Builders of machine control cabinets need 120 V for contactor coils and relays, but their plants supply 240 or 480 V. They want an open control transformer with places for its three fuses on the same unit, so that one item is screwed down and wired. It sits in a closed, earthed cabinet at up to 40 °C, runs all day, and is touched only to change a fuse or tighten a screw.

An electrician fits it with hand tools and sets the supply voltage on site. It must fit existing drilling: four M5 screws at 76 x 73 mm.

The two supply fuses must be Class CC: 10.3 mm diameter, body up to 35.9 mm, then a 6.35 mm button 3.2 mm long. Plain fuses of that diameter, 37.3 mm or longer, must not seat there. The third fuse is a plain 10.3 x 38.1 mm. The load's return wire has an M4 ring lug up to 11.1 mm across. The supply wires and the load's fused wire arrive as bare ends up to 2.1 mm² or on 6.3 mm push-on receptacles. The earth wire has an M4 lug.

The maker is a transformer works building 40,000 a year. Hand work is its bottleneck, at most 15 minutes a unit, and it has no paint line.

| Need | Target or limit |
|---|---|
| Output, continuous, 50/60 Hz | 250 VA at 120 V ±5%, hot, full load |
| Winding temperature rise | 80 K at most |
| Insulation test, windings and core | 2.5 kV |
| Surface path, supply to output winding | 7 mm at least |
| Body, without loose wiring | 155 x 125 mm, 130 mm high |
| Panel area with its own wiring | 230 x 140 mm |
| Mass | 4.2 kg at most |
| Push to seat a fuse | 60 N at most |
| Shock when mounted | 5 g, any direction |
| Factory cost | €35 at most |

## Design

**What 250 VA asks for**

The output current is 250/120 = 2.08 A. With losses, the supply side draws about 0.57 A at 480 V and 1.14 A at 240 V. Two equal 240 V primaries serve both supplies, in series or in parallel, and all the copper works in either case.

The mechanical loads are small: 5 g on 3.72 kg is 182 N. Heat, insulation and hand work decide more of the design.

**A core that suits the presses and the labour limit**

A ring core would be lighter, but each coil has to be threaded through the ring, which uses up the hand time. Stamped E and I sheets let the coil be wound separately and dropped on.

I take the EI 96 proportions: a 32 mm tongue, 16 mm outer legs and 16 x 48 mm windows. The windows of two facing Es yield the Is, so the shape wastes almost no steel, which serves the cost limit. The sheets are M400-50A, interlocked in the die to a 58 mm stack.

With 438 turns per primary, the peak flux density is 240/(4.44 x 50 x 438 x 0.032 x 0.058) = 1.33 T at 50 Hz. A 45 mm stack would run at 1.71 T. Restoring 1.33 T takes about 565 and 302 turns, which adds two layers to every winding. The flat build then grows from 12.95 to about 16.9 mm, and only 14.45 mm is available.

Interleaving the sheets would give a smaller air gap, but it is slow. I butt the I stack on the E stack and weld both outer faces. The price is more magnetising current.

**Fitting three windings and their insulation into 16 mm**

Concentric windings couple better than windings side by side, which helps the voltage hold when contactors pull in. They need a sound barrier between supply and output.

- **Primaries:** 0.45 mm wire, six layers of 73 turns each.
- **Secondary:** 0.85 mm wire, six layers of 39, or 234 turns.
- **Barrier:** 0.5 mm of aramid paper and polyester film, from flange to flange.
- **Margins:** tape 3.5 mm wide beside the primaries and 4 mm beside the secondary. The path round the barrier's edge is 3.5 + 0.5 + 4 = 8 mm.

The layers bow outward in the windows. With 10% assumed for this, the wrapped coil clears each outer leg by 0.2 mm if it is centred. The bobbin's bore lets it sit 0.25 mm off-centre, so it can touch. The bow must be measured on wound coils, and the build pressed or thinned if they bind.

The mean turns are about 0.203, 0.228 and 0.265 m, which gives resistances near 12, 13.5 and 2.35 Ω at 84 °C. Copper loss is 0.57² x 25.5 + 2.08² x 2.35 = 18.5 W. Output at full load is (480 - 14.5) x 234/876 - 4.9 = 119 V, and still about 119 V at 104 °C, in a 40 °C cabinet.

The bobbin is moulded in glass-filled flame-retardant PA6. Slots in its flange let each sleeved winding end rise separately, primaries on one side of the core and secondary on the other. The sleeves are extruded PTFE with a 0.4 mm wall, which counts as solid insulation, so the surface path starts at the sleeve's mouth. Each sleeve is taped down within 1 mm of its winding, which keeps at least 8 - 1 = 7 mm.

**Where the fuses go**

The transformer with its terminals is 140 mm wide. A 60.5 mm fuse block beside it would make about 200 mm, and the limit is 155. On top, the block stays inside the footprint and brings the height to 116 mm.

The top of the core is a row of 0.5 mm sheet edges, poor ground for a stud weld. A 54 x 24 x 1.5 mm steel strap, welded across the sheets, carries two M4 studs for the block.

**Telling one fuse from another**

Each bay has two phosphor bronze clips, 0.35 mm a side under the cap. Each clip also forms the wire terminal and two 6.3 mm tabs, so no joint lies between them.

In the supply bays a snapped-in gate has a 7 mm slot, which passes the button and stops a 10.3 mm cap. From front stop to gate is 36.3 mm: the longest Class CC body clears the gate by 0.4 mm, and the shortest plain fuse is 1 mm too long. The stops there stand 15.5 mm high, to hold a wrong fuse up away from the clip.

The longest Class CC fuse is 35.9 + 3.2 = 39.1 mm, which would just fill the room between plain end stops, and a block moulded slightly short would keep it out. So the rear stops in the supply bays leave a 7 mm gap for the button. Behind the gate's cheeks they stay whole and keep these from leaning back.

**Setting the voltage without new wiring**

Four primary terminals stand 13 mm apart in the order H1, H3, H2, H4. Two flat brass links stacked on the middle pair put the windings in series. One link on each outer pair puts them in parallel. The same links serve both supplies and slide out once the screws are eased.

Each terminal is a 1 mm tinned brass plate over a trapped square nut, since 1 mm of brass holds too little M4 thread. The winding end is soldered to a tag on the same plate. Fins leave 11.2 mm for an 11.1 mm lug and stop it turning.

One moulded board serves both sides. Two M4 x 70 bolts through the core hold the pair. At 0.5 N m each bolt pulls about 0.5/(0.2 x 0.004) = 625 N, or 13 MPa under its 9 mm head.

**Mounting and earth**

The base is 1.5 mm steel with two raised lips welded to the core. The front lip is 5 mm high. The rear one is 20 mm high and carries the M4 earth stud. Four slots, 10 x 5.5 mm, match the cabinet drilling.

**Making it 40,000 times**

The base, plates and clips come from progressive dies, the strap and links from blanking dies. The terminal boards, fuse block and gates are moulded in PBT-GF30, the boards and block with 0.5° draft. The coil is machine wound.

With no paint line, vacuum varnish does three jobs: it bonds the coil, quietens the sheets and coats the bare steel. Studs, slots and winding ends are masked. Screws, nuts, studs, washers, lugs and wire are bought in standard sizes.

**Order of assembly**

1. Weld the earth stud to the base and the E stack into the base.
2. Weld the studs to the strap and the strap to the I stack.
3. Lower the coil on the tongue, close with the I stack, weld and varnish.
4. Load the boards with nuts and plates, bolt them on and solder the winding ends from below. Put the washers and nut on the earth stud.
5. Load the fuse block with nuts, clips and gates, and fix it on its studs.
6. Fit the three crimped leads from boards to block, the H1 lead last, over the H4 lead. Add links and screws, form the loops and check them with a gauge, then test and label.

**Check against the brief**

- **Output:** met by calculation, 119 V hot at full load, within 114 to 126 V. Unloaded it rises to 128 V, the price of making up the drop with extra turns.
- **Temperature rise:** to be tested. About 26 W is lost; the estimate is 64 K.
- **2.5 kV:** to be tested.
- **Surface path:** met at nominal sizes, 8 mm between the wound turns and 3.5 + 0.5 + 4 = 8 mm from the mouth of a sleeve that reaches its winding. One that stops 1 mm short leaves 7 mm, the limit itself, so the tape widths and sleeve gaps need tolerances that keep it. With varnished glass sleeves only about 0.5 + 4 = 4.5 mm would be left at the winding ends' exits, and the 120 V side could become live from the supply. The extruded sleeves must be tested before release.
- **Body:** met, 140 x 110 x 116 mm against 155 x 125 x 130 mm.
- **With leads:** met, about 200 x 125 mm of the 230 x 140 mm allowed. The loops are formed by hand without ties, so a gauge checks their shape.
- **Mass:** met, 3.72 kg, plus about 12 g for the three leads; the limit is 4.2 kg.
- **Drilling:** met, 76 x 73 mm. On the secondary side the core nuts and bolt ends stand partly over the slots, so a 6 mm driver leans a degree or two at mid-slot.
- **Fuses:** met at nominal sizes only. The plain fuse fits its bay and is shut out of the other two by 1 mm or more. The longest Class CC fuse clears the gate's cheeks by 36.3 - 35.9 = 0.4 mm and, on its way in, the gate's bridge by 39.4 - 39.1 = 0.3 mm. The gate's play of 0.2 mm each way can cut these to 0.2 and 0.1 mm, and the plain fuse's 1 mm to 0.8 mm, so the moulding tolerances must be added up before the moulds are cut. A seated fuse that slides back to the cheeks has its button 3.2 - 3.1 = 0.1 mm under the bridge, and must be eased forward to come out. The fit must be tested before release.
- **Wires:** met for bare ends: 2.1 mm² is 1.6 mm across if solid, and the clamps open 2.4 mm. Lugs fit at nominal sizes, but with only 0.1 mm to spare, so the gap between the fins needs a tolerance that never goes below 11.1 mm. Push-on receptacles stay open: the tabs stand about 2 mm from the barriers, which is tight for fully sleeved ones, while bare ones would leave live metal out past the barriers' ends. A slim sleeved type must be found and tried, or the bays widened.
- **Fuse push:** to be tested. Each leaf presses with about 21 N.
- **Shock:** to be tested. At 5 g sideways, 182 x 45/73 = 112 N pulls on two of the base's screws.
- **Hand work:** to be timed. Soldering and forming leads take the most.
- **Cost:** not costed. Scrapless sheets, one board for both sides, trapped nuts and a single varnish finish serve it.

design.py (build123d, millimetres) builds the pieces and their assembly, and ends with product, the parts list, where each made piece names the folder of its shop programs. Its other words: bodies: what moves as one, the first standing still; joins: how the copies of a body hold; joints: a tree, each at 0 in the pose drawn; after: joints that move first; holds_by: the pair that keeps a setting, or hand, or load; stops: copies that meet at the end of a range; followers: pushed along until they touch; order: each copy with the way it comes from, and how far; show: about six seconds of the product at work; stands: false if it is held, hung or bolted down; mounted: what a wall, door or bench holds; comes_out: pulls right out; pushed: stays until it is moved on; part_of: the larger machine; yearly: how many are made in a year; spec: the ratings, loads, sizes and flows of such a product; tools: tool points with their payload; harnesses: wires and cables with their ends, holds and runs, cut to length. Part 1 of 2:

FILE: design.py
"""Industrial control transformer, 250 VA, 240/480 V to 120 V, with a three-pole fuse block on top."""
from math import cos, pi, radians, sin, tan

from build123d import *


DRAFT = 0.5
SLOPE = tan(radians(DRAFT))
SIDES = (-1, 1)
UP = (Align.CENTER, Align.CENTER, Align.MIN)
DOWN = (Align.CENTER, Align.CENTER, Align.MAX)

# Base plate: slots for four M5 or No. 10 screws at 76 x 73
BASE_T, BASE_R, BASE_L = 1.5, 1.5, 90
LIP_H, LIP_Y = 5, 48.4
EARTH_LIP_H, EARTH_Z = 20, 11  # the rear lip carries the stud for the installer's earth wire
EAR_ROOT, EAR_TIP, EAR_R, RELIEF_W, RELIEF_Y = 48.5, 43, 1.5, 2, 45.5
FOOT_X, FOOT_Y, FOOT_SLOT = 38, 36.5, (10, 5.5)
VENT_X, VENT, VENT_R = 38, (7, 46), 2
LIPS = {s: [(LIP_Y - BASE_R, 90, BASE_R), (high - BASE_T - BASE_R, 0, 0)] for s, high in zip(SIDES, (LIP_H, EARTH_LIP_H))}

# Core: scrapless EI 96, tongue 32, windows 16 x 48
CORE_W, STACK, CORE_HOLE, WELD_GROOVE = 96, 58, 5.5, 0.8
LEG, TONGUE, WINDOW_H = CORE_W / 6, CORE_W / 3, CORE_W / 2
BOLT_Y = (CORE_W - LEG) / 2
STRAP, STRAP_T, STRAP_R = (54, 24), 1.5, 2  # solid ground for the fuse block's studs, welded across the yoke's sheets
COIL_Z = BASE_T + LEG
YOKE_Z = COIL_Z + WINDOW_H
BOLT_Z, CORE_TOP = YOKE_Z + LEG / 2, YOKE_Z + LEG
EAR = [(STACK / 2, RELIEF_Y), (STACK / 2 + RELIEF_W, RELIEF_Y), (STACK / 2 + RELIEF_W, EAR_ROOT), (BASE_L / 2, EAR_TIP)]

# Coil: EI 96 bobbin, bore 0.5 over tongue and stack
BOBBIN_H, FLANGE_T, BORE_PLAY = 47.5, 1.4, 0.5
WINDING_H = BOBBIN_H - 2 * FLANGE_T
TUBE_L, TUBE_W, TUBE_R = 61.8, 35.1, 1.5
LEAD_SLOT, LEAD_YS, LEAD_BEND, SLOT_ROOT = 3, (-15, -5, 5, 15), 4, 2.2
# each winding's ends: layer, side and way
LEAD_OUTS = {"H1": ("Inner primary", 1, 0), "H3": ("Outer primary", 1, 1), "H2": ("Inner primary", 1, 2), "H4": ("Outer primary", 1, 3),
             "X1": ("Secondary", -1, 0), "X2": ("Secondary", -1, 2)}
# flat builds: each winding is six layers of grade 2 wire, 73 turns of 0.513 or 39 of 0.937 over the enamel
LAYERS = {"Inner primary": 3.1, "Layer insulation": 0.1, "Outer primary": 3.1, "Barrier": 0.5, "Secondary": 5.65, "Outer wrap": 0.5}
SIDE_BOW, END_BULGE = 1.1, 1.25  # the layers bow in the core's windows, and more at the coil's ends, where the leads cross them
# tape and its width at both edges of each winding: 8 of creepage from primary to secondary, round the barrier's edge
MARGINS = {"Inner primary": ("Inner margin", 3.5), "Outer primary": ("Outer margin", 3.5), "Secondary": ("Secondary margin", 4)}
BOBBIN_Z = COIL_Z + BOBBIN_H / 2
PRIMARY = {"turns": 438, "wire": 0.45, "volts": 240, "amps": 0.57}  # each of two
SECONDARY = {"turns": 234, "wire": 0.85, "volts": 120, "amps": 2.08}  # 128 V unloaded

# Terminal board: x from the core's face, z from the bolts' axis; the ways take ring lugs to 11.1 across
WAY_PITCH, FIN_T = 13, 1.8
WAY_YS = [(i - 1.5) * WAY_PITCH for i in range(4)]
FIN_YS = [(i - 2) * WAY_PITCH for i in range(5)]
BOARD_L, BOARD_W, BOARD_WALL = 41, 4 * WAY_PITCH + FIN_T, 2
BAR_T, BAR_DOWN, BAR_HOLE = 3.5, 5.5, 4.5
NECK_L, NECK_W, NECK_UP, NECK_DOWN, NECK_R = 17, BOARD_W - 2, 6.5, 2.5, 2
FIN_UP, FIN_DOWN, FIN_STEP = 10, 7, 21
CHEEK_X, CHEEK = 10.5, (5.5, 2.4)
SHELF_L, SHELF_T, WAY_X, WAY_HOLE = 37, 2.5, 25.5, 4.5
WAY_NUT, WAY_BOSS, WAY_BOSS_H = (7, 3.2), (10, 9.1), 2.2  # a square nut is trapped under each plate
NUT_PLAY = 0.2
TAIL_SLOT = (3.2, 4.4)

# Terminal plate and voltage link: x from the screw's axis
PLATE_T, PLATE_R, PLATE_W, PLATE_L = 1, SHELF_T / 2, 10, 9.4
TAB_W, TAIL_X, TAIL_L, TAIL_R = 4, 5.2, 2, 1.2  # the tail is clinched along the grain and after tinning, so over a radius
TAG_X, TAG_BEND, TAG_L, EYE_D, EYE_BACK = SHELF_L - WAY_X, 150, 8.5, 1.6, 2.6  # solder tag
TAIL_DROP = SHELF_T - PLATE_R - TAIL_R
TAIL = [(TAIL_X, 90, PLATE_R), (TAIL_DROP, -90, TAIL_R), (TAIL_L, 0, 0)]
OPEN_TAIL = [(TAIL_X, 90, PLATE_R), (TAIL_DROP + TAIL_L + radians(90) * (TAIL_R + PLATE_T / 2), 0, 0)]
TAG = [(TAG_X, -TAG_BEND, PLATE_R), (TAG_L, 0, 0)]
OPEN_TAG = [(TAG_X, -90, PLATE_R), (TAG_L + radians(TAG_BEND - 90) * (PLATE_R + PLATE_T / 2), 0, 0)]
LINK_T, LINK_NOSE, LINK_END, LINK_LEG, LINK_BACK, LINK_FORK, LINK_R = 0.8, 4, 13.5, 9, 3.5, 4.4, 1  # it ends 2 inside the fins
LINK_BEVEL, LINK_LEAD, LINK_PLAY = 7, 0.8, 0.4

# Fuse block: z from the core's top; holder 10x38 in the left bay, Class CC in the other two
BAY_PITCH, WALL_T = 19.5, 2
BAY_XS = [(i - 1) * BAY_PITCH for i in range(3)]
WALL_XS = [(i - 1.5) * BAY_PITCH for i in range(4)]
BLOCK_L, BLOCK_W, DECK_L = 80, 3 * BAY_PITCH + WALL_T, 76
DECK_Z, SKIRT_H, WALL_H, WALL_BEVEL, WALL_R, NOTCH_W = 14, 6.5, 20.5, (8, 7), 1.5, 13
RIB_T, RIB_H, RIB_GAP, SADDLE_H = 1.6, 13.5, (11, 13), 4
STOP_Y, STOP_H, STOP_GAP = 19.75, 10, 5.5  # the stops leave 1.4 over the fuse's length; their gap locates the clip and, save at the rear of the Class CC bays, bars a 6.35 button
CC_STOP_Y, CC_STOP_H, CC_STOP_LEAD = 19.25, 15.5, (1, 2)  # Class CC bays: 36.3 from front stop to gate; a plain fuse lies on top, clear of the clip
WIRE_Y, POD_D, POD_BORE = 32.5, 8.5, 5.6
WIRE_NUT, SLIT_H = (8, 4), 0.8  # square nut DIN 557 M5
NUT_POCKET, POCKET_H = WIRE_NUT[0] + 2 * NUT_PLAY, WIRE_NUT[1] + NUT_PLAY
KEY_Y, KEY = 23, (2.5, 4)
FIX_YS, BOSS_D, BOSS_H, PILOT_D, PILOT_H = (18.7, 24.8), 4.8, 9.5, 1.8, 8
WELL_D, WELL_BORE, WELL_FLOOR, STUD_HOLE, STUD_RELIEF = 15, 11.5, 3, 4.5, (6, 1)
STUD_XS, WELL_Z = (BAY_XS[0], BAY_XS[2]), STRAP_T + WELL_FLOOR

# Fuse clip with its terminal: y from the fuse's middle; it is 0.35 a side under the 10.3 cap
CLIP_T, CLIP_R, CAP_D, CLIP_GRIP = 0.8, 1.6, 10.3, 0.35
LEAF_Y, LEAF_W, FUSE_Z = 9.5, 7, 9.5
LEAF_LEAN, LEAF_WRAP, LEAF_FLARE, LEAF_WAIST, LEAF_LIP = 6, 10, 28, 0.9, 4
CHANNEL_W, CHANNEL_Y, SHOULDER_Y = 13.2, 23, 22  # the channel reaches past the outer fixing screw, which holds the terminal down
POST_Y, POST_H, POST_R, KERB_H = 30, 15.5, 4, 5
BLADE_Y, BLADE_Z, BLADE_W, BLADE_BEVEL = 38, 7, 6.3, 1  # quick-connect tab 6.3 x 0.8
DETENT_D, DETENT_Y, DETENT_Z = 1.7, BLADE_Y - 4.2, BLADE_Z + BLADE_W / 2  # its detent hole, IEC 61210
WIRE_HOLE, FIX_HOLE = 5.4, 2.4
CHANNEL_FLAT = CHANNEL_W / 2 - CLIP_T - CLIP_R
LEAF_RISE = (FUSE_Z - CLIP_T - CAP_D / 2 * sin(radians(LEAF_LEAN)) - CLIP_R * (1 - sin(radians(LEAF_LEAN)))) / cos(radians(LEAF_LEAN))
SPINE = (CAP_D / 2 - CLIP_R) * cos(radians(LEAF_LEAN)) - CLIP_GRIP - LEAF_RISE * sin(radians(LEAF_LEAN))
LEAF = [(SPINE, 90 - LEAF_LEAN, CLIP_R), (LEAF_RISE, LEAF_LEAN + LEAF_WRAP, CAP_D / 2), (LEAF_WAIST, -LEAF_WRAP - LEAF_FLARE, CLIP_R), (LEAF_LIP, 0, 0)]
SHOULDER = [(SPINE, SHOULDER_Y), (CHANNEL_FLAT, CHANNEL_Y)]
CHANNEL_WALL = [(CHANNEL_FLAT, 90, CLIP_R), (POST_H - CLIP_T - CLIP_R, 0, 0)]
CHANNEL_SIDE = [(DECK_L / 2, KERB_H), (POST_Y, KERB_H), (POST_Y, BLADE_Z), (BLADE_Y - BLADE_BEVEL, BLADE_Z), (BLADE_Y, BLADE_Z + BLADE_BEVEL),
                (BLADE_Y, BLADE_Z + BLADE_W - BLADE_BEVEL), (BLADE_Y - BLADE_BEVEL, BLADE_Z + BLADE_W), (POST_Y, BLADE_Z + BLADE_W), (POST_Y, POST_H), (CHANNEL_Y, POST_H)]

# Rejection gate: its cheeks pass a Class CC fuse's 6.35 x 3.2 button and bar a plain cap; the bridge lies behind the button, so a fuse that lies forward goes straight in and out
GATE_T, GATE_W, GATE_H, GATE_SLOT, GATE_RECESS, GATE_LEAD = 2.5, 17, 20, 7, 0.6, (1, 2.5)
RAMP_W, RAMP_Z, RAMP = 13, 16, (1.2, 2)
GATE_PLAY = 0.2
GATE_Y, GATE_ARCH = STOP_Y - GATE_PLAY - GATE_T / 2, CC_STOP_H + GATE_PLAY
PRONG_X, PRONG_W, PRONG_L, BARB = 7, 2.7, 4.5, 0.6

# Bought parts
WIRE_D, WIRE_PITCH, WIRE_L, WIRE_NECK, WIRE_OPEN = 5, 0.8, 10, (4.2, 1.6), 2.4
PRESSER, PRESSER_HOLE = (11, 10, 1.5), 4.5
M4, M4_PITCH, WAY_L, WAY_OPEN, CONE_WASHER = 4, 0.7, 8, 2.1, (9, 1)
STUD_L, STUD_FLANGE, WASHER, NYLOC_H = 10, (5.5, 0.8), (4.3, 9, 0.8), 5
BOLT_L, BOLT_HEAD = 70, (9, 2.4)  # tightened to 0.5 N m, which puts 13 MPa on the boards
KEPS_H, KEPS_WASHER = 4, (9, 0.8)
LUG_T, LUG_BARREL, LUG_BORE, LUG_Z, LUG_FROM, LUG_NECK, LUG_TO = 0.8, 4.6, 2.3, 2.4, 8, 9, 14.5
LUG_SLEEVE, LUG_SLEEVE_TO = 6, 18.5  # the fuse block's lugs stand out past its barriers, so their barrels are insulated

# Winding ends: the winding's own wire in an extruded PTFE sleeve with a 0.4 wall, as solid insulation; the sleeves across, and each end's free length
PRIMARY_SLEEVE, SECONDARY_SLEEVE = 1.5, 2
END_LENGTHS = {"H1": 34, "H3": 29, "H2": 33, "H4": 30, "X1": 26, "X2": 25}

# Leads from the boards to the rear of the bays XF, HF and H1: stranded wire, amps (the primaries in parallel), free length, and the points of the loop.
# The loops are formed by hand and stand free: clear of the hot core and coil, of each other, of the links' way out and of a driver on the mounting screws.
RED_WIRE, BLACK_WIRE = ("AWG14 red XLPE 600 V", SECONDARY["amps"]), ("AWG16 black XLPE 600 V", 2 * PRIMARY["amps"])
LEADS = {"X1": (*RED_WIRE, 190, [(-91, -14, 72), (-97, 10, 63), (-79, 42, 63), (-49, 69, 71), (-20, 69, 90)]),
         "H4": (*BLACK_WIRE, 133, [(81, 29, 73), (71, 43, 68), (40, 57, 74), (12, 66, 89)]),
         "H1": (*BLACK_WIRE, 187, [(88, -15, 81), (100, 8, 77), (88, 42, 67), (61, 66, 71), (32, 70, 88)])}
LEAD_STRAIGHT, LOOP_STEPS = (3, 6), 20  # a lead runs straight out of its board lug and its block lug

# Labels
LABEL_T, LABEL_H, LABEL_R = 0.1, 73.5, 0.5
RATING_X, RATING_W, BARCODE_X, BARCODE_W = 14.5, 24.5, -22, 13


def pad(spots, size, height, z=0, mode=Mode.ADD):
    """A drafted pad or pocket at each spot, up or down from z; size is a diameter or (length, width)."""
    root = Plane.XY.offset(z)
    with BuildPart() as pads:
        with BuildSketch(root):
            with Locations(*spots):
                Rectangle(*size) if isinstance(size, tuple) else Circle(size / 2)
        extrude(amount=abs(height), taper=DRAFT)
        if height < 0:
            mirror(about=root, mode=Mode.REPLACE)
    add(pads.part, mode=mode)


def strip(runs, t, way=0):
    """The section of a strip that lies on the origin and runs through each (flat, bend angle, inside radius)."""
    with BuildSketch() as section:
        with BuildLine():
            at = (0, t / 2)
            for flat, angle, radius in runs:
                line = PolarLine(at, flat, way)
                if angle:
                    at, way = JernArc(line @ 1, line % 1, radius + t / 2, angle) @ 1, way + angle
        trace(line_width=t)
    return section.sketch


def make_base_plate():
    front, rear = [strip(LIPS[s], BASE_T) for s in SIDES]
    with BuildPart() as base:
        with BuildSketch() as plan:
            Polygon(*[(x, -y) for x, y in EAR], *EAR[::-1], align=None)
            fillet(plan.vertices().group_by(Axis.X)[-1], EAR_R)
            with Locations((FOOT_X, -FOOT_Y), (FOOT_X, FOOT_Y)):
                SlotOverall(*FOOT_SLOT, mode=Mode.SUBTRACT)
            with Locations((VENT_X, 0)):
                RectangleRounded(*VENT, VENT_R, mode=Mode.SUBTRACT)
            mirror(about=Plane.YZ)
        extrude(amount=BASE_T)
        with BuildSketch(Plane.YZ):
            add(front)
            mirror(about=Plane.YZ, mode=Mode.REPLACE)
            add(rear)
        extrude(amount=STACK / 2, both=True)
    return base.part


def make_e_stack():
    with BuildPart() as stack:
        with BuildSketch(Plane.YZ) as sheet:
            Rectangle(CORE_W, LEG + WINDOW_H, align=(Align.CENTER, Align.MIN))
            fillet(sheet.vertices().group_by(Axis.Y)[0], BASE_R)
            chamfer(sheet.vertices().group_by(Axis.Y)[-1], WELD_GROOVE)
            with Locations(*[(s * (TONGUE + LEG) / 2, LEG + WINDOW_H / 2) for s in SIDES]):
                Rectangle(LEG, WINDOW_H, mode=Mode.SUBTRACT)
            with Locations(*[(s * BOLT_Y, LEG / 2) for s in SIDES]):
                Circle(CORE_HOLE / 2, mode=Mode.SUBTRACT)
        extrude(amount=STACK / 2, both=True)
    return stack.part


def make_i_stack():
    with BuildPart() as stack:
        with BuildSketch(Plane.YZ) as sheet:
            Rectangle(CORE_W, LEG, align=(Align.CENTER, Align.MIN))
            chamfer(sheet.vertices().group_by(Axis.Y)[0], WELD_GROOVE)
            with Locations(*[(s * BOLT_Y, LEG / 2) for s in SIDES]):
                Circle(CORE_HOLE / 2, mode=Mode.SUBTRACT)
        extrude(amount=STACK / 2, both=True)
    return stack.part


def make_stud_strap():
    with BuildPart() as strap:
        with BuildSketch():
            RectangleRounded(*STRAP, STRAP_R)
        extrude(amount=STRAP_T)
    return strap.part


def build_under(layer):
    """The coil's build beneath that layer."""
    return sum(list(LAYERS.values())[:list(LAYERS).index(layer)])


def coil_outline(build):
    """Length, width and corner radius of the coil at that build."""
    return TUBE_L + 2 * END_BULGE * build, TUBE_W + 2 * SIDE_BOW * build, TUBE_R + build


def slot_root(layer):
    """Where the flange's slot for that winding's end begins."""
    return coil_outline(build_under(layer))[0] / 2 + SLOT_ROOT


def winding_bay():
    """The room between the flanges, which opens toward both slides of the mould."""
    root, rim = WINDING_H / 2, WINDING_H / 2 + SLOPE * CORE_W
    with BuildPart() as room:
        with BuildSketch(Plane.YZ):
            Polygon((0, -root), (CORE_W, -rim), (CORE_W, rim), (0, root), align=None)
            mirror(about=Plane.YZ)
        extrude(amount=CORE_W, both=True)
    return room.part


def make_bobbin():
    length, width, radius = coil_outline(build_under("Outer wrap"))
    corner = TUBE_L / 2 - SLOPE * TUBE_W / 2
    with BuildPart() as bobbin:
        with BuildSketch():
            RectangleRounded(length, width, radius)
        extrude(amount=BOBBIN_H / 2, both=True)
        add(winding_bay(), mode=Mode.SUBTRACT)
        with BuildSketch() as tube:
            Polygon((TUBE_L / 2, 0), (corner, TUBE_W / 2), (-corner, TUBE_W / 2), (-TUBE_L / 2, 0), (-corner, -TUBE_W / 2), (corner, -TUBE_W / 2), align=None)
            fillet([v for v in tube.vertices() if abs(v.Y) > 1], TUBE_R)
        extrude(amount=BOBBIN_H / 2, both=True)
        mouth = BORE_PLAY + SLOPE * BOBBIN_H
        for s in SIDES:
            pad([(0, 0)], (STACK + mouth, TONGUE + mouth), -s * BOBBIN_H / 2, s * BOBBIN_H / 2, Mode.SUBTRACT)
        with Locations(*[(s * (slot_root(layer) + LEG / 2), LEAD_YS[i], WINDING_H / 2) for layer, s, i in LEAD_OUTS.values()]):
            Box(LEG, LEAD_SLOT, FLANGE_T, align=UP, mode=Mode.SUBTRACT)
    return bobbin.part


def coil_layer(layer, height=WINDING_H):
    with BuildPart() as ring:
        with BuildSketch():
            RectangleRounded(*coil_outline(build_under(layer) + LAYERS[layer]))
            RectangleRounded(*coil_outline(build_under(layer)), mode=Mode.SUBTRACT)
        extrude(amount=height / 2, both=True)
    return ring.part


def wound_width(layer):
    return WINDING_H - 2 * MARGINS[layer][1]


def winding(layer):
    return coil_layer(layer, wound_width(layer))


def margin(layer):
    """The tape's outer turns are gapped under the flange's slots for the sleeved ends; the lower tape is drawn alike"""
    width = MARGINS[layer][1]
    ring = coil_layer(layer, width)
    with BuildPart() as tape:
        add(ring)
        with Locations(*[(s * (slot_root(layer) + LEG / 2), LEAD_YS[i]) for wound, s, i in LEAD_OUTS.values() if wound == layer]):
            Box(LEG, LEAD_SLOT, width, mode=Mode.SUBTRACT)
    return tape.part


def make_inner_margin():
    return margin("Inner primary")


def make_inner_primary():
    return winding("Inner primary")


def make_layer_insulation():
    return coil_layer("Layer insulation")


def make_outer_margin():
    return margin("Outer primary")


def make_outer_primary():
    return winding("Outer primary")


def make_barrier():
    return coil_layer("Barrier")


def make_secondary_margin():
    return margin("Secondary")


def make_secondary():
    return winding("Secondary")


def make_outer_wrap():
    return coil_layer("Outer wrap", BOBBIN_H)


def link_slot():
    """The room for the links' backs in the three inner fins, which opens toward the mould's slide."""
    root, half = WAY_X + LINK_END - LINK_BACK - LINK_PLAY, LINK_T + LINK_PLAY
    with BuildPart() as room:
        with BuildSketch(Plane.YZ.offset(root)):
            with Locations((0, SHELF_T + PLATE_T + LINK_T)):
                Rectangle(2 * (WAY_PITCH + FIN_T), 2 * half)
        extrude(amount=BOARD_L, taper=-DRAFT)
    return room.part


def make_terminal_board():
    def along(x0, x1, ys, width, height, mode=Mode.ADD):
        pad([((x0 + x1) / 2, y) for y in ys], (x1 - x0, width), height, mode=mode)

    back, ways, outward = NECK_L - BOARD_WALL, [(WAY_X, y) for y in WAY_YS], (Align.MIN, Align.CENTER)
    slot = link_slot()
    with BuildPart() as board:
        # bar and hollow neck
        along(0, BAR_T, [0], CORE_W, LEG / 2)
        along(0, BAR_T, [0], CORE_W, -BAR_DOWN)
        with BuildSketch() as neck:
            Rectangle(BAR_T, CORE_W, align=outward)
            Rectangle(NECK_L - 1, NECK_W, align=outward)
            fillet(neck.vertices().group_by(Axis.X)[1].sort_by(Axis.Y)[1:3], NECK_R)
        extrude(amount=NECK_UP, taper=DRAFT)
        pad([(CHEEK_X, s * NECK_W / 2) for s in SIDES], CHEEK, NECK_UP)
        along(BAR_T, back, [0], NECK_W - 2 * FIN_T, NECK_UP - BOARD_WALL, Mode.SUBTRACT)
        along(BOARD_WALL, NECK_L, FIN_YS[1:-1], FIN_T, NECK_UP - 1)
        along(BOARD_WALL, FIN_STEP, [*FIN_YS[1:-1], *[s * (NECK_W - FIN_T) / 2 for s in SIDES]], FIN_T, -NECK_DOWN)
        # back wall, fins and shelf
        with BuildSketch() as comb:
            with Locations((back, 0)):
                Rectangle(BOARD_L - back, BOARD_W, align=outward)
            fillet(comb.vertices().group_by(Axis.X)[0], NECK_R)
            with Locations(*[(NECK_L, y) for y in WAY_YS]):
                Rectangle(BOARD_L, WAY_PITCH - FIN_T, align=outward, mode=Mode.SUBTRACT)
        extrude(amount=FIN_UP, taper=DRAFT)
        along(NECK_L - 1, SHELF_L, [0], BOARD_W - FIN_T, SHELF_T)
        along(NECK_L, BOARD_L, FIN_YS, FIN_T, -NECK_DOWN)
        along(FIN_STEP, BOARD_L, FIN_YS, FIN_T, -FIN_DOWN)
        add(slot, mode=Mode.SUBTRACT)
        # seats for the nuts and the plates' tails, and the bolts' holes
        pad(ways, WAY_BOSS, -WAY_BOSS_H)
        pad(ways, (WAY_NUT[0] + 2 * NUT_PLAY,) * 2, -WAY_NUT[1] - NUT_PLAY, SHELF_T, Mode.SUBTRACT)
        pad(ways, WAY_HOLE, WAY_BOSS_H, -WAY_BOSS_H, Mode.SUBTRACT)
        pad([(WAY_X - TAIL_X - TAIL_SLOT[0] / 2, y) for y in WAY_YS], TAIL_SLOT, SHELF_T, mode=Mode.SUBTRACT)
        with BuildSketch(Plane.YZ):
            with Locations(*[(s * BOLT_Y, 0) for s in SIDES]):
                Circle(BAR_HOLE / 2)
        extrude(amount=BAR_T, mode=Mode.SUBTRACT)
    return board.part


def eye(tag):
    """The place of the solder tag's eye, on its outer face."""
    (flat, angle, radius), (length, _, _) = tag
    return Pos(flat, 0, -radius) * Rot(0, -angle, 0) * Pos(length - EYE_BACK, 0, radius + PLATE_T)


def make_terminal_plate(clinched=True):
    """After fitting, the tail is clinched under the board's back wall and the tag is bent round the shelf's end; it hangs free between the lower fins."""
    tag, tail = (TAG, TAIL) if clinched else (OPEN_TAG, OPEN_TAIL)
    tabs = [strip(tag, PLATE_T), strip(tail, PLATE_T, 180)]
    with BuildPart() as plate:
        with BuildSketch():
            Rectangle(PLATE_L, PLATE_W)
        extrude(amount=PLATE_T)
        with BuildSketch(Plane.XZ):
            add(tabs)
        extrude(amount=TAB_W / 2, both=True)
        Hole(WAY_HOLE / 2)
        with Locations(eye(tag)):
            Hole(EYE_D / 2, PLATE_T)
    return plate.part


def make_voltage_link():
    """A flat U that slides under two screws; its back enters the slot in the fin between them."""
    with BuildPart() as link:
        with BuildSketch() as plan:
            with Locations((-LINK_NOSE, 0)):
                Rectangle(LINK_NOSE + LINK_END, WAY_PITCH + LINK_LEG, align=(Align.MIN, Align.CENTER))
            chamfer(plan.vertices().group_by(Axis.X)[-1], LINK_BEVEL)
            with Locations((-LINK_NOSE, 0)):
                RectangleRounded(2 * (LINK_NOSE + LINK_END - LINK_BACK), WAY_PITCH - LINK_LEG, LINK_R, mode=Mode.SUBTRACT)
            with Locations(*[(-LINK_NOSE, s * WAY_PITCH / 2) for s in SIDES]):
                SlotCenterToCenter(2 * LINK_NOSE, LINK_FORK, mode=Mode.SUBTRACT)
            fillet(plan.vertices().group_by(Axis.X)[0], LINK_LEAD)
        extrude(amount=LINK_T)
    return link.part


def make_fuse_block():
    def pairs(xs, y):
        return [(x, s * y) for x in xs for s in SIDES]

    top, end = DECK_Z + WALL_H, BLOCK_L / 2
    fixings = [spot for y in FIX_YS for spot in pairs(BAY_XS, y)]
    with BuildPart() as block:
        # barriers, with a notch for the fuse puller
        pad(pairs(WALL_XS, (BLOCK_L + NOTCH_W) / 4), (WALL_T, (BLOCK_L - NOTCH_W) / 2), WALL_H, DECK_Z)
        with BuildSketch(Plane.YZ):
            Polygon((end, top - WALL_BEVEL[1]), (end, top), (end - WALL_BEVEL[0], top), align=None)
            mirror(about=Plane.YZ)
        extrude(amount=BLOCK_W, both=True, mode=Mode.SUBTRACT)
        fillet(block.edges().filter_by(Axis.X).group_by(Axis.Z)[-1], WALL_R)
        # cross ribs beside the notch, and the fuses' end stops; those of the Class CC bays are high, with a lead-in at the front
        pad(pairs([0], (NOTCH_W + RIB_T) / 2), (BLOCK_W, RIB_T), RIB_H, DECK_Z)
        with BuildSketch(Plane.XZ):
            with Locations(*[(x, DECK_Z) for x in BAY_XS]):
                Polygon((-RIB_GAP[0] / 2, SADDLE_H), (RIB_GAP[0] / 2, SADDLE_H), (RIB_GAP[1] / 2, RIB_H), (-RIB_GAP[1] / 2, RIB_H), align=None)
        extrude(amount=LEAF_Y, both=True, mode=Mode.SUBTRACT)
        for s in SIDES:
            xs, stop = [x + s * (BAY_PITCH + STOP_GAP) / 4 for x in BAY_XS], ((BAY_PITCH - STOP_GAP) / 2, WALL_T)
            pad(pairs(xs[:1], STOP_Y + WALL_T / 2), stop, STOP_H, DECK_Z)
            pad([(x, y) for x in xs[1:] for y in (STOP_Y + WALL_T / 2, -CC_STOP_Y - WALL_T / 2)], stop, CC_STOP_H, DECK_Z)
        # above the clip, the rear stops of the Class CC bays are open for the button, but whole behind the gate's cheeks
        pad([(x, STOP_Y + WALL_T / 2) for x in BAY_XS[1:]], (GATE_SLOT, 2 * WALL_T), SADDLE_H - CC_STOP_H, DECK_Z + CC_STOP_H, Mode.SUBTRACT)
        with BuildSketch(*[Plane.YZ.offset(x) for x in BAY_XS[1:]]):
            with Locations((-CC_STOP_Y, DECK_Z + CC_STOP_H)):
                Polygon((0, 0), (-CC_STOP_LEAD[0], 0), (0, -CC_STOP_LEAD[1]), align=None)
        extrude(amount=RAMP_W / 2, both=True, mode=Mode.SUBTRACT)
        # deck and skirts
        pad([(0, 0)], (BLOCK_W, DECK_L), -WALL_T, DECK_Z)
        pad([(x, 0) for x in WALL_XS], (WALL_T, BLOCK_L), -SKIRT_H, DECK_Z)
        pad(pairs([0], (DECK_L - WALL_T) / 2), (BLOCK_W, WALL_T), -SKIRT_H, DECK_Z)
        pad(pairs([WALL_XS[0], WALL_XS[-1]], KEY_Y), (2 * WALL_T, KEY[0]), KEY[1], DECK_Z - SKIRT_H, Mode.SUBTRACT)
        # closed pods with nut pockets under the wire screws, bosses for the clips' screws, wells for the studs' nuts
        pad(pairs(BAY_XS, WIRE_Y), POD_D, -DECK_Z, DECK_Z)
        pad(pairs(BAY_XS, WIRE_Y), (DECK_L - 2 * WIRE_Y,) * 2, -POCKET_H - RIB_T, DECK_Z)
        pad(fixings, BOSS_D, -BOSS_H, DECK_Z)
        pad([(x, 0) for x in STUD_XS], WELL_D, STRAP_T - DECK_Z, DECK_Z)
        pad(pairs(BAY_XS, WIRE_Y), POD_BORE, WALL_T - DECK_Z, DECK_Z, Mode.SUBTRACT)
        pad(pairs(BAY_XS, WIRE_Y), (NUT_POCKET, NUT_POCKET), -POCKET_H, DECK_Z, Mode.SUBTRACT)
        pad(pairs(BAY_XS, DECK_L / 2), (NUT_POCKET, NUT_POCKET), -SLIT_H, DECK_Z, Mode.SUBTRACT)
        pad(fixings, PILOT_D, -PILOT_H, DECK_Z, Mode.SUBTRACT)
        pad([(x, 0) for x in STUD_XS], WELL_BORE, WELL_Z - DECK_Z, DECK_Z, Mode.SUBTRACT)
        pad([(x, 0) for x in STUD_XS], STUD_HOLE, WELL_FLOOR, STRAP_T, Mode.SUBTRACT)
        pad([(x, 0) for x in STUD_XS], *STUD_RELIEF, STRAP_T, Mode.SUBTRACT)
        # slots for the gates' prongs
        slot = (PRONG_X + GATE_PLAY - GATE_SLOT / 2, GATE_T + 2 * GATE_PLAY)
        with Locations(*[(x + s * (GATE_SLOT + slot[0]) / 2, GATE_Y, DECK_Z) for x in BAY_XS[1:] for s in SIDES]):
            Box(*slot, WALL_T, align=DOWN, mode=Mode.SUBTRACT)
    return block.part


def make_fuse_clip():
    leaf, wall = strip(LEAF, CLIP_T), strip(CHANNEL_WALL, CLIP_T)
    with BuildPart() as clip:
        with BuildSketch(Plane.XZ.offset(-CHANNEL_Y)):
            add(wall)
        extrude(amount=CHANNEL_Y - BLADE_Y)
        with BuildSketch(Plane.YZ) as side:
            Polygon((CHANNEL_Y, 0), (DECK_L / 2, 0), *CHANNEL_SIDE, align=None)
            fillet(side.vertices().group_by(Axis.Y)[-1].sort_by(Axis.X)[0], POST_R)
            with Locations((DETENT_Y, DETENT_Z)):
                Circle(DETENT_D / 2, mode=Mode.SUBTRACT)
        extrude(amount=CHANNEL_W, mode=Mode.INTERSECT)
        with BuildSketch():
            Polygon((0, LEAF_Y), (SPINE, LEAF_Y), *SHOULDER, (0, CHANNEL_Y), align=None)
        extrude(amount=CLIP_T)
        with BuildSketch(Plane.XZ.offset(-LEAF_Y)):
            add(leaf)
        extrude(amount=-LEAF_W)
        mirror(about=Plane.YZ)
        with Locations((0, WIRE_Y)):
            Hole(WIRE_HOLE / 2)
        with Locations(*[(0, y) for y in FIX_YS]):
            Hole(FIX_HOLE / 2)
    return clip.part


def make_rejection_gate():
    catch, inner, prong = -WALL_T - GATE_PLAY, GATE_SLOT / 2, PRONG_X - PRONG_W
    with BuildPart() as gate:
        with BuildSketch(Plane.XZ):
            Polygon((inner, GATE_H), (inner, 0), (prong, 0), (prong, -PRONG_L), (PRONG_X - BARB, -PRONG_L), (PRONG_X + BARB, catch), (PRONG_X, catch),
                    (PRONG_X, 0), (GATE_W / 2, 0), (GATE_W / 2, GATE_H), align=None)
            mirror(about=Plane.YZ)
        extrude(amount=GATE_T / 2, both=True)
        with Locations((0, GATE_T, GATE_ARCH)):
            Box(GATE_W, GATE_T, GATE_H - GATE_ARCH, align=UP)
        # ramps that lead the fuse's shoulder past the cheeks, and its button past the bridge
        with BuildSketch(Plane.YZ):
            with Locations((-GATE_T / 2, RAMP_Z)):
                Polygon((0, 0), RAMP, (GATE_T, RAMP[1]), (GATE_T, GATE_H), (0, GATE_H), align=None)
        extrude(amount=RAMP_W / 2, both=True, mode=Mode.SUBTRACT)
        with BuildSketch(Plane.YZ):
            with Locations((GATE_T / 2 + GATE_RECESS, GATE_H)):
                Polygon((-GATE_T, 0), (-GATE_T, -GATE_H), (0, -GATE_H), (0, -GATE_LEAD[1]), (GATE_LEAD[0], 0), align=None)
        extrude(amount=inner, both=True, mode=Mode.SUBTRACT)
    return gate.part


def label(width):
    with BuildPart() as film:
        with BuildSketch():
            RectangleRounded(width, LABEL_H, LABEL_R)
        extrude(amount=LABEL_T)
    return film.part


def make_rating_label():
    return label(RATING_W)


def make_barcode_label():
    return label(BARCODE_W)


def pan_screw(d, length, head_d, head_h, neck=None):
    with BuildPart() as screw:
        Cylinder(head_d / 2, head_h, align=UP)
        fillet(screw.edges().sort_by(Axis.Z)[-1], 0.6 * head_h)
        with Locations((0, 0, head_h)):
            for turn in (0, 90):
                Box(0.55 * head_d, 0.2 * d, head_h, rotation=(0, 0, turn), mode=Mode.SUBTRACT)
        neck_d, neck_l = neck or (d, 1)
        Cylinder(neck_d / 2, neck_l, align=DOWN)
        with Locations((0, 0, -neck_l)):
            Cylinder(d / 2, length - neck_l, align=DOWN)
    return screw.part


def nut(d, flats, height, collar=None):
    with BuildPart() as hexagon:
        with BuildSketch():
            RegularPolygon(flats / 2, 6, major_radius=False)
        extrude(amount=height)
        if collar:
            Cylinder(collar[0] / 2, collar[1], align=UP)
        Hole(d / 2)
    return hexagon.part


def flat_washer(bore, outside, t):
    with BuildPart() as ring:
        Cylinder(outside / 2, t, align=UP)
        Hole(bore / 2)
    return ring.part


def square_nut(d, flats, height):
    with BuildPart() as square:
        Box(flats, flats, height, align=DOWN)
        Hole(d / 2)
    return square.part


def make_terminal_screw():
    """Its captive conical washer is pressed flat and turns with it"""
    head = pan_screw(M4, WAY_L, 8, 3.1)
    with BuildPart() as screw:
        add(head)
        Cylinder(CONE_WASHER[0] / 2, CONE_WASHER[1], align=DOWN)
    return screw.part


def make_weld_stud():
    with BuildPart() as stud:
        Cylinder(STUD_FLANGE[0] / 2, STUD_FLANGE[1], align=UP)
        Cylinder(M4 / 2, STUD_L, align=UP)
    return stud.part


def make_pressure_plate():
    with BuildPart() as plate:
        Box(*PRESSER, align=DOWN)
        fillet(plate.edges().filter_by(Axis.Y).group_by(Axis.Z)[0], 1.4)
        Hole(PRESSER_HOLE / 2)
    return plate.part


def ring_lug(hole, ring):
    with BuildPart() as lug:
        with BuildSketch():
            Circle(ring / 2)
            Rectangle(LUG_NECK, LUG_BARREL - 1, align=(Align.MIN, Align.CENTER))
            Circle(hole / 2, mode=Mode.SUBTRACT)
        extrude(amount=LUG_T)
        with BuildSketch(Plane.YZ.offset(LUG_FROM)):
            with Locations((0, LUG_Z)):
                Circle(LUG_BARREL / 2)
                Circle(LUG_BORE / 2, mode=Mode.SUBTRACT)
        extrude(amount=LUG_TO - LUG_FROM)
    return lug.part


def make_lug_sleeve():
    """It covers the barrel and is crimped on the lead's insulation behind it; drawn open"""
    with BuildPart() as sleeve:
        with BuildSketch(Plane.YZ.offset(LUG_NECK)):
            with Locations((0, LUG_Z)):
                Circle(LUG_SLEEVE / 2)
                Circle(LUG_BARREL / 2, mode=Mode.SUBTRACT)
        extrude(amount=LUG_SLEEVE_TO - LUG_NECK)
    return sleeve.part


def margin_places(layer):
    return [Location((0, 0, BOBBIN_Z + s * (WINDING_H + wound_width(layer)) / 4)) for s in SIDES]


def way(side, i, lift=0):
    """The place of a board's terminal, on its plate; side -1 is the secondary board, and i counts from the front."""
    return Location((side * (STACK / 2 + WAY_X), WAY_YS[i], BOLT_Z + SHELF_T + PLATE_T + lift), (0, 0, 90 - 90 * side))


def bay(i, side, y=0, lift=0):
    """A place on the floor of a fuse clip; side -1 is the front."""
    return Location((BAY_XS[i], side * y, CORE_TOP + DECK_Z + CLIP_T + lift), (0, 0, 90 - 90 * side))

# H1, H3, H2, H4, X1, X2, and the room under each washer; both links lie on the middle pair, for 480 V
WAYS = [(1, 0, LUG_T), (1, 1, 2 * LINK_T), (1, 2, 2 * LINK_T), (1, 3, LUG_T), (-1, 0, LUG_T), (-1, 2, 0)]
# the three open front terminals, then the three wired rear ones, and the room under each pressure plate
ENDS = [(i, side, room) for side, room in ((-1, WIRE_OPEN), (1, LUG_T)) for i in range(3)]
# the ends of the three leads: X1 to XF, H4 to HF, H1 to H1
BOARD_LUGS = [way(*LEAD_OUTS[net][1:]) for net in LEADS]
BLOCK_LUGS = [bay(i, 1, WIRE_Y) * Rot(0, 0, 90) for i in range(3)]

if __name__ == "__main__":
    coil = Location((0, 0, BOBBIN_Z))
    board, plate, link, clip, gate = make_terminal_board(), make_terminal_plate(), make_voltage_link(), make_fuse_clip(), make_rejection_gate()
    bolt, lock_nut = pan_screw(M4, BOLT_L, *BOLT_HEAD), nut(M4, 7, KEPS_H, KEPS_WASHER)
    stud, washer, stud_nut = make_weld_stud(), flat_washer(*WASHER), nut(M4, 7, NYLOC_H)
    way_screw, clip_screw, wire_screw = make_terminal_screw(), pan_screw(2.2, 8, 4.2, 1.8), pan_screw(WIRE_D, WIRE_L, 9.5, 3, WIRE_NECK)
    way_nut, wire_nut = square_nut(M4, *WAY_NUT), square_nut(WIRE_D, *WIRE_NUT)
    presser, board_lug, block_lug, lug_sleeve = make_pressure_plate(), ring_lug(4.3, 8), ring_lug(5.3, 8.4), make_lug_sleeve()
    clamp_x, label_z = STACK / 2 + BAR_T, LIP_H + 0.5 + LABEL_H / 2
    earth = Location((0, LIP_Y + BASE_T, EARTH_Z), (-90, 0, 0))
    assembly = Compound(children=[
        Location((0, 0, 0)) * make_base_plate(),  # Base plate-1
        Location((0, 0, BASE_T)) * make_e_stack(),  # E stack-1
        Location((0, 0, YOKE_Z)) * make_i_stack(),  # I stack-1
        coil * make_bobbin(),  # Bobbin-1
        *[place * make_inner_margin() for place in margin_places("Inner primary")],  # Inner margin
        coil * make_inner_primary(),  # Inner primary-1
        coil * make_layer_insulation(),  # Layer insulation-1
        *[place * make_outer_margin() for place in margin_places("Outer primary")],  # Outer margin
        coil * make_outer_primary(),  # Outer primary-1
        coil * make_barrier(),  # Barrier-1
        *[place * make_secondary_margin() for place in margin_places("Secondary")],  # Secondary margin
        coil * make_secondary(),  # Secondary-1
        coil * make_outer_wrap(),  # Outer wrap-1
        *[Location((s * STACK / 2, 0, BOLT_Z), (0, 0, 90 - 90 * s)) * board for s in (1, -1)],  # Terminal board
        *[Location((clamp_x, s * BOLT_Y, BOLT_Z), (0, 90, 0)) * bolt for s in SIDES],  # Core bolt
        *[Location((-clamp_x, s * BOLT_Y, BOLT_Z), (0, -90, 0)) * lock_nut for s in SIDES],  # Core nut
        earth * stud,  # Earth stud-1
        *[earth * Pos(0, 0, STUD_FLANGE[1] + k * WASHER[2]) * washer for k in range(2)],  # Earth washer
        earth * Pos(0, 0, STUD_FLANGE[1] + 2 * WASHER[2]) * lock_nut,  # Earth nut-1
        *[way(s, i, -PLATE_T) * way_nut for s, i, room in WAYS],  # Terminal nut
        *[way(s, i, -PLATE_T) * plate for s, i, room in WAYS],  # Terminal plate
        *[way(s, i, (room or WAY_OPEN) + CONE_WASHER[1]) * way_screw for s, i, room in WAYS],  # Terminal screw
        *[way(1, 1, k * LINK_T) * Pos(0, WAY_PITCH / 2) * link for k in range(2)],  # Voltage link
        Location((0, 0, CORE_TOP)) * make_stud_strap(),  # Stud strap-1
        *[Location((x, 0, CORE_TOP + STRAP_T)) * stud for x in STUD_XS],  # Weld stud
        Location((0, 0, CORE_TOP)) * make_fuse_block(),  # Fuse block-1
        *[Location((x, 0, CORE_TOP + WELL_Z)) * washer for x in STUD_XS],  # Stud washer
        *[Location((x, 0, CORE_TOP + WELL_Z + WASHER[2])) * stud_nut for x in STUD_XS],  # Stud nut
        *[bay(i, s, WIRE_Y, -CLIP_T) * wire_nut for i, s, room in ENDS],  # Square nut
        *[bay(i, s, 0, -CLIP_T) * clip for i, s, room in ENDS],  # Fuse clip
        *[bay(i, s, y) * clip_screw for y in FIX_YS for i, s, room in ENDS],  # Clip screw
        *[bay(i, s, WIRE_Y, room + PRESSER[2]) * presser for i, s, room in ENDS],  # Pressure plate
        *[bay(i, s, WIRE_Y, room + PRESSER[2]) * wire_screw for i, s, room in ENDS],  # Wire screw
        *[bay(i, 1, GATE_Y, -CLIP_T) * gate for i in (1, 2)],  # Rejection gate
        *[place * board_lug for place in BOARD_LUGS],  # Board lug
        *[place * block_lug for place in BLOCK_LUGS],  # Block lug
        *[place * lug_sleeve for place in BLOCK_LUGS],  # Lug sleeve
        Location((RATING_X, -CORE_W / 2, label_z), (90, 0, 0)) * make_rating_label(),  # Rating label-1
        Location((BARCODE_X, -CORE_W / 2, label_z), (90, 0, 0)) * make_barcode_label(),  # Barcode label-1
    ])


def copies(piece, *numbers):
    return [f"{piece}-{n}" for n in numbers]


def made(piece, material, finish, **more):
    return {piece: {"folder": piece.lower().replace(" ", "_"), "material": material, "finish": finish, **more}}


def steel_part(name, grams, male, d, pitch, start, end, material="cold-heading steel C10C", finish="zinc steel"):
    """A bought part, threaded along its axis from start to end."""
    return {"bought": name, "material": material, "finish": finish, "grams": grams, "threads": [{"male": male, "d": d, "pitch": pitch, "from": [0, 0, start], "to": [0, 0, end]}]}


def put(names, way_in=(0, 0, 1), travel=40):
    return {"put": names, "from": way_in, "travel": travel}


def plate_of(net):
    return f"Terminal plate-{list(LEAD_OUTS).index(net) + 1}"


def lead(n, net):
    """Both lugs are crimped on at the bench; the lead goes on with them, before their screws."""
    def lug(piece, place, on, screw):
        return {"on": on, "drawn": f"{piece}-{n}", "by": f"ring M{screw}", "at": (place * Pos(LUG_TO, 0, LUG_Z)).position, "out": place.x_axis.direction}

    wire, amps, length, points = LEADS[net]
    board, block = lug("Board lug", BOARD_LUGS[n - 1], plate_of(net), M4), lug("Block lug", BLOCK_LUGS[n - 1], f"Fuse clip-{n + len(POLES)}", WIRE_D)
    first, last = [end["at"] + end["out"] * straight for end, straight in zip((board, block), LEAD_STRAIGHT)]
    loop = Spline(first, *points, last, tangents=(board["out"], -block["out"]), tangent_scalars=(1, 1))
    return {"name": f"{net} lead", "after": f"Block lug-{n}", "ends": {"board": board, "block": block},
            "runs": [{"via": ["board", length, *[loop @ (k / LOOP_STEPS) for k in range(1, LOOP_STEPS)], "block"], "dressed": True}],
            "wires": [[net, "board.1", "block.1", wire, amps]]}


def winding_end(net):
    """Sleeved from the winding on: it is taped into the margin's gap, rises through the flange's slot and runs under its own way of the board,
    where it is hooked into the tag's eye and soldered."""
    layer, side, i = LEAD_OUTS[net]
    wound, r = (PRIMARY, PRIMARY_SLEEVE / 2) if side > 0 else (SECONDARY, SECONDARY_SLEEVE / 2)
    x, tag = side * (slot_root(layer) + r), way(side, i, -PLATE_T) * eye(TAG) * Pos(0, 0, wound["wire"] / 2)
    bend = BOBBIN_Z + WINDING_H / 2
    points = [(x, LEAD_YS[i], bend), (x + side * LEAD_BEND, LEAD_YS[i], bend + LEAD_BEND), (side * (STACK / 2 + WAY_X), WAY_YS[i], BOLT_Z - FIN_DOWN + r)]
    return {"name": f"{net} winding end", "after": "Core nut-1",
            "ends": {"coil": {"on": f"{layer}-1", "by": "lead", "at": (x, LEAD_YS[i], BOBBIN_Z + wound_width(layer) / 2), "out": (0, 0, 1)},
                     "tag": {"on": plate_of(net), "by": "solder", "at": tag.position, "out": tag.x_axis.direction}},
            "runs": [{"via": ["coil", END_LENGTHS[net], *points, "tag"], "cover": "sleeve", "dressed": True}],
            "wires": [[net, "coil.1", "tag.1", f"{pi * wound['wire'] ** 2 / 4:.2f} mm2 brown enamelled", wound["amps"]]]}


def wind_on(layer):
    """The steps for one layer of the coil; a winding goes between its margin tapes."""
    tapes = copies(MARGINS[layer][0], 1, 2) if layer in MARGINS else []
    return [{"put": [name], "in_place": "wound"} for name in (*tapes, f"{layer}-1")]


SIX = range(1, 7)
POLES = [(1, "XF"), (2, "HF"), (3, "H1")]
BOARD_SCREWS = [(2, "H3"), (3, "H2"), (6, "X2")]
OUT, EASE, SHUT = 8 * 360, 360, 360 * WIRE_OPEN / WIRE_PITCH  # degrees that take a screw out, that free the links, and that shut a wire screw
LINK_OUT = BOARD_L - WAY_X + LINK_NOSE + 1
SEMS = "terminal screw M5x10 with captive pressure plate"
INSULATED_LUG = "nylon-insulated narrow crimp ring lug M5 with insulation grip for AWG16 to AWG14, 600 V"
WELD_STUD = steel_part("weld stud ISO 13918 PT M4x10", 1, True, M4, M4_PITCH, STUD_L, STUD_FLANGE[1] + M4_PITCH, "mild steel S235", "copper")
LOCK_NUT = steel_part("hex nut M4 with captive conical lock washer", 1, False, M4, M4_PITCH, 0, KEPS_H)
BLACK, PAPER = "#26262a plastic", "#d8cfa8 plastic"
product = {
    "name": "Industrial control transformer with fuse block, 250 VA",
    "yearly": 40000,
    "pieces": {
        **made("Base plate", "mild steel S235", "#47433e epoxy"),
        **made("E stack", "electrical steel M400-50A", "#42474b epoxy"),
        **made("I stack", "electrical steel M400-50A", "#42474b epoxy"),
        **made("Stud strap", "mild steel S235", "#42474b epoxy"),
        **made("Bobbin", "PA6-GF30 V0", "#d2b877 plastic"),
        **made("Inner margin", "insulation winding", PAPER),
        **made("Inner primary", "copper winding", "copper"),
        **made("Layer insulation", "insulation winding", PAPER),
        **made("Outer margin", "insulation winding", PAPER),
        **made("Outer primary", "copper winding", "copper"),
        **made("Barrier", "insulation winding", PAPER),
        **made("Secondary margin", "insulation winding", PAPER),
        **made("Secondary", "copper winding", "copper"),
        **made("Outer wrap", "insulation winding", "#262622 plastic"),
        **made("Terminal board", "PBT-GF30 V0", BLACK),
        **made("Terminal plate", "brass C260", "tin", set=True),
        **made("Voltage link", "brass C260", "tin"),
        **made("Fuse block", "PBT-GF30 V0", BLACK),
        **made("Fuse clip", "phosphor bronze", "tin"),
        **made("Rejection gate", "PBT-GF30 V0", BLACK),
        **made("Rating label", "polyester film", "white plastic"),
        **made("Barcode label", "polyester film", "white plastic"),
        "Core bolt": steel_part("truss head machine screw M4x70", 7, True, M4, M4_PITCH, 0, -BOLT_L),
        "Core nut": LOCK_NUT,
        "Terminal screw": steel_part("pan head screw M4x8 with captive conical washer", 2, True, M4, M4_PITCH, -CONE_WASHER[1], -WAY_L),
        "Terminal nut": steel_part("square nut M4, 7 x 3.2", 1, False, M4, M4_PITCH, 0, -WAY_NUT[1]),
        "Earth stud": WELD_STUD,
        "Earth washer": {"bought": "ISO7089 M4", "finish": "zinc steel"},
        "Earth nut": LOCK_NUT,
        "Stud washer": {"bought": "ISO7089 M4", "finish": "zinc steel"},
        "Stud nut": {"bought": "ISO10511 M4", "finish": "zinc steel"},
        "Clip screw": {"bought": "TAPPING 2.2x8", "finish": "zinc steel"},
        "Weld stud": WELD_STUD,
        "Wire screw": steel_part(SEMS, 3, True, WIRE_D, WIRE_PITCH, -WIRE_NECK[1], -WIRE_L, finish="nickel"),
        "Pressure plate": {"bought": SEMS, "material": "steel DC01", "finish": "nickel", "grams": 1},
        "Square nut": steel_part("square nut DIN 557 M5", 1.5, False, WIRE_D, WIRE_PITCH, 0, -WIRE_NUT[1]),
        "Board lug": {"bought": "crimp ring lug M4 for AWG16 to AWG14", "material": "copper", "finish": "tin", "grams": 1},
        "Block lug": {"bought": INSULATED_LUG, "material": "copper", "finish": "tin", "grams": 1},
        "Lug sleeve": {"bought": INSULATED_LUG, "material": "PA6 V0", "finish": "#2a5caa plastic", "grams": 0.1},
    },
    "bodies": {"frame": ["Base plate-1"], "lower link": ["Voltage link-1"], "upper link": ["Voltage link-2"], **{f"{pole} screw": [f"Terminal screw-{n}"] for n, pole in BOARD_SCREWS},
               **{f"{pole} screw": [f"Wire screw-{n}"] for n, pole in POLES}, **{f"{pole} plate": [f"Pressure plate-{n}"] for n, pole in POLES}},
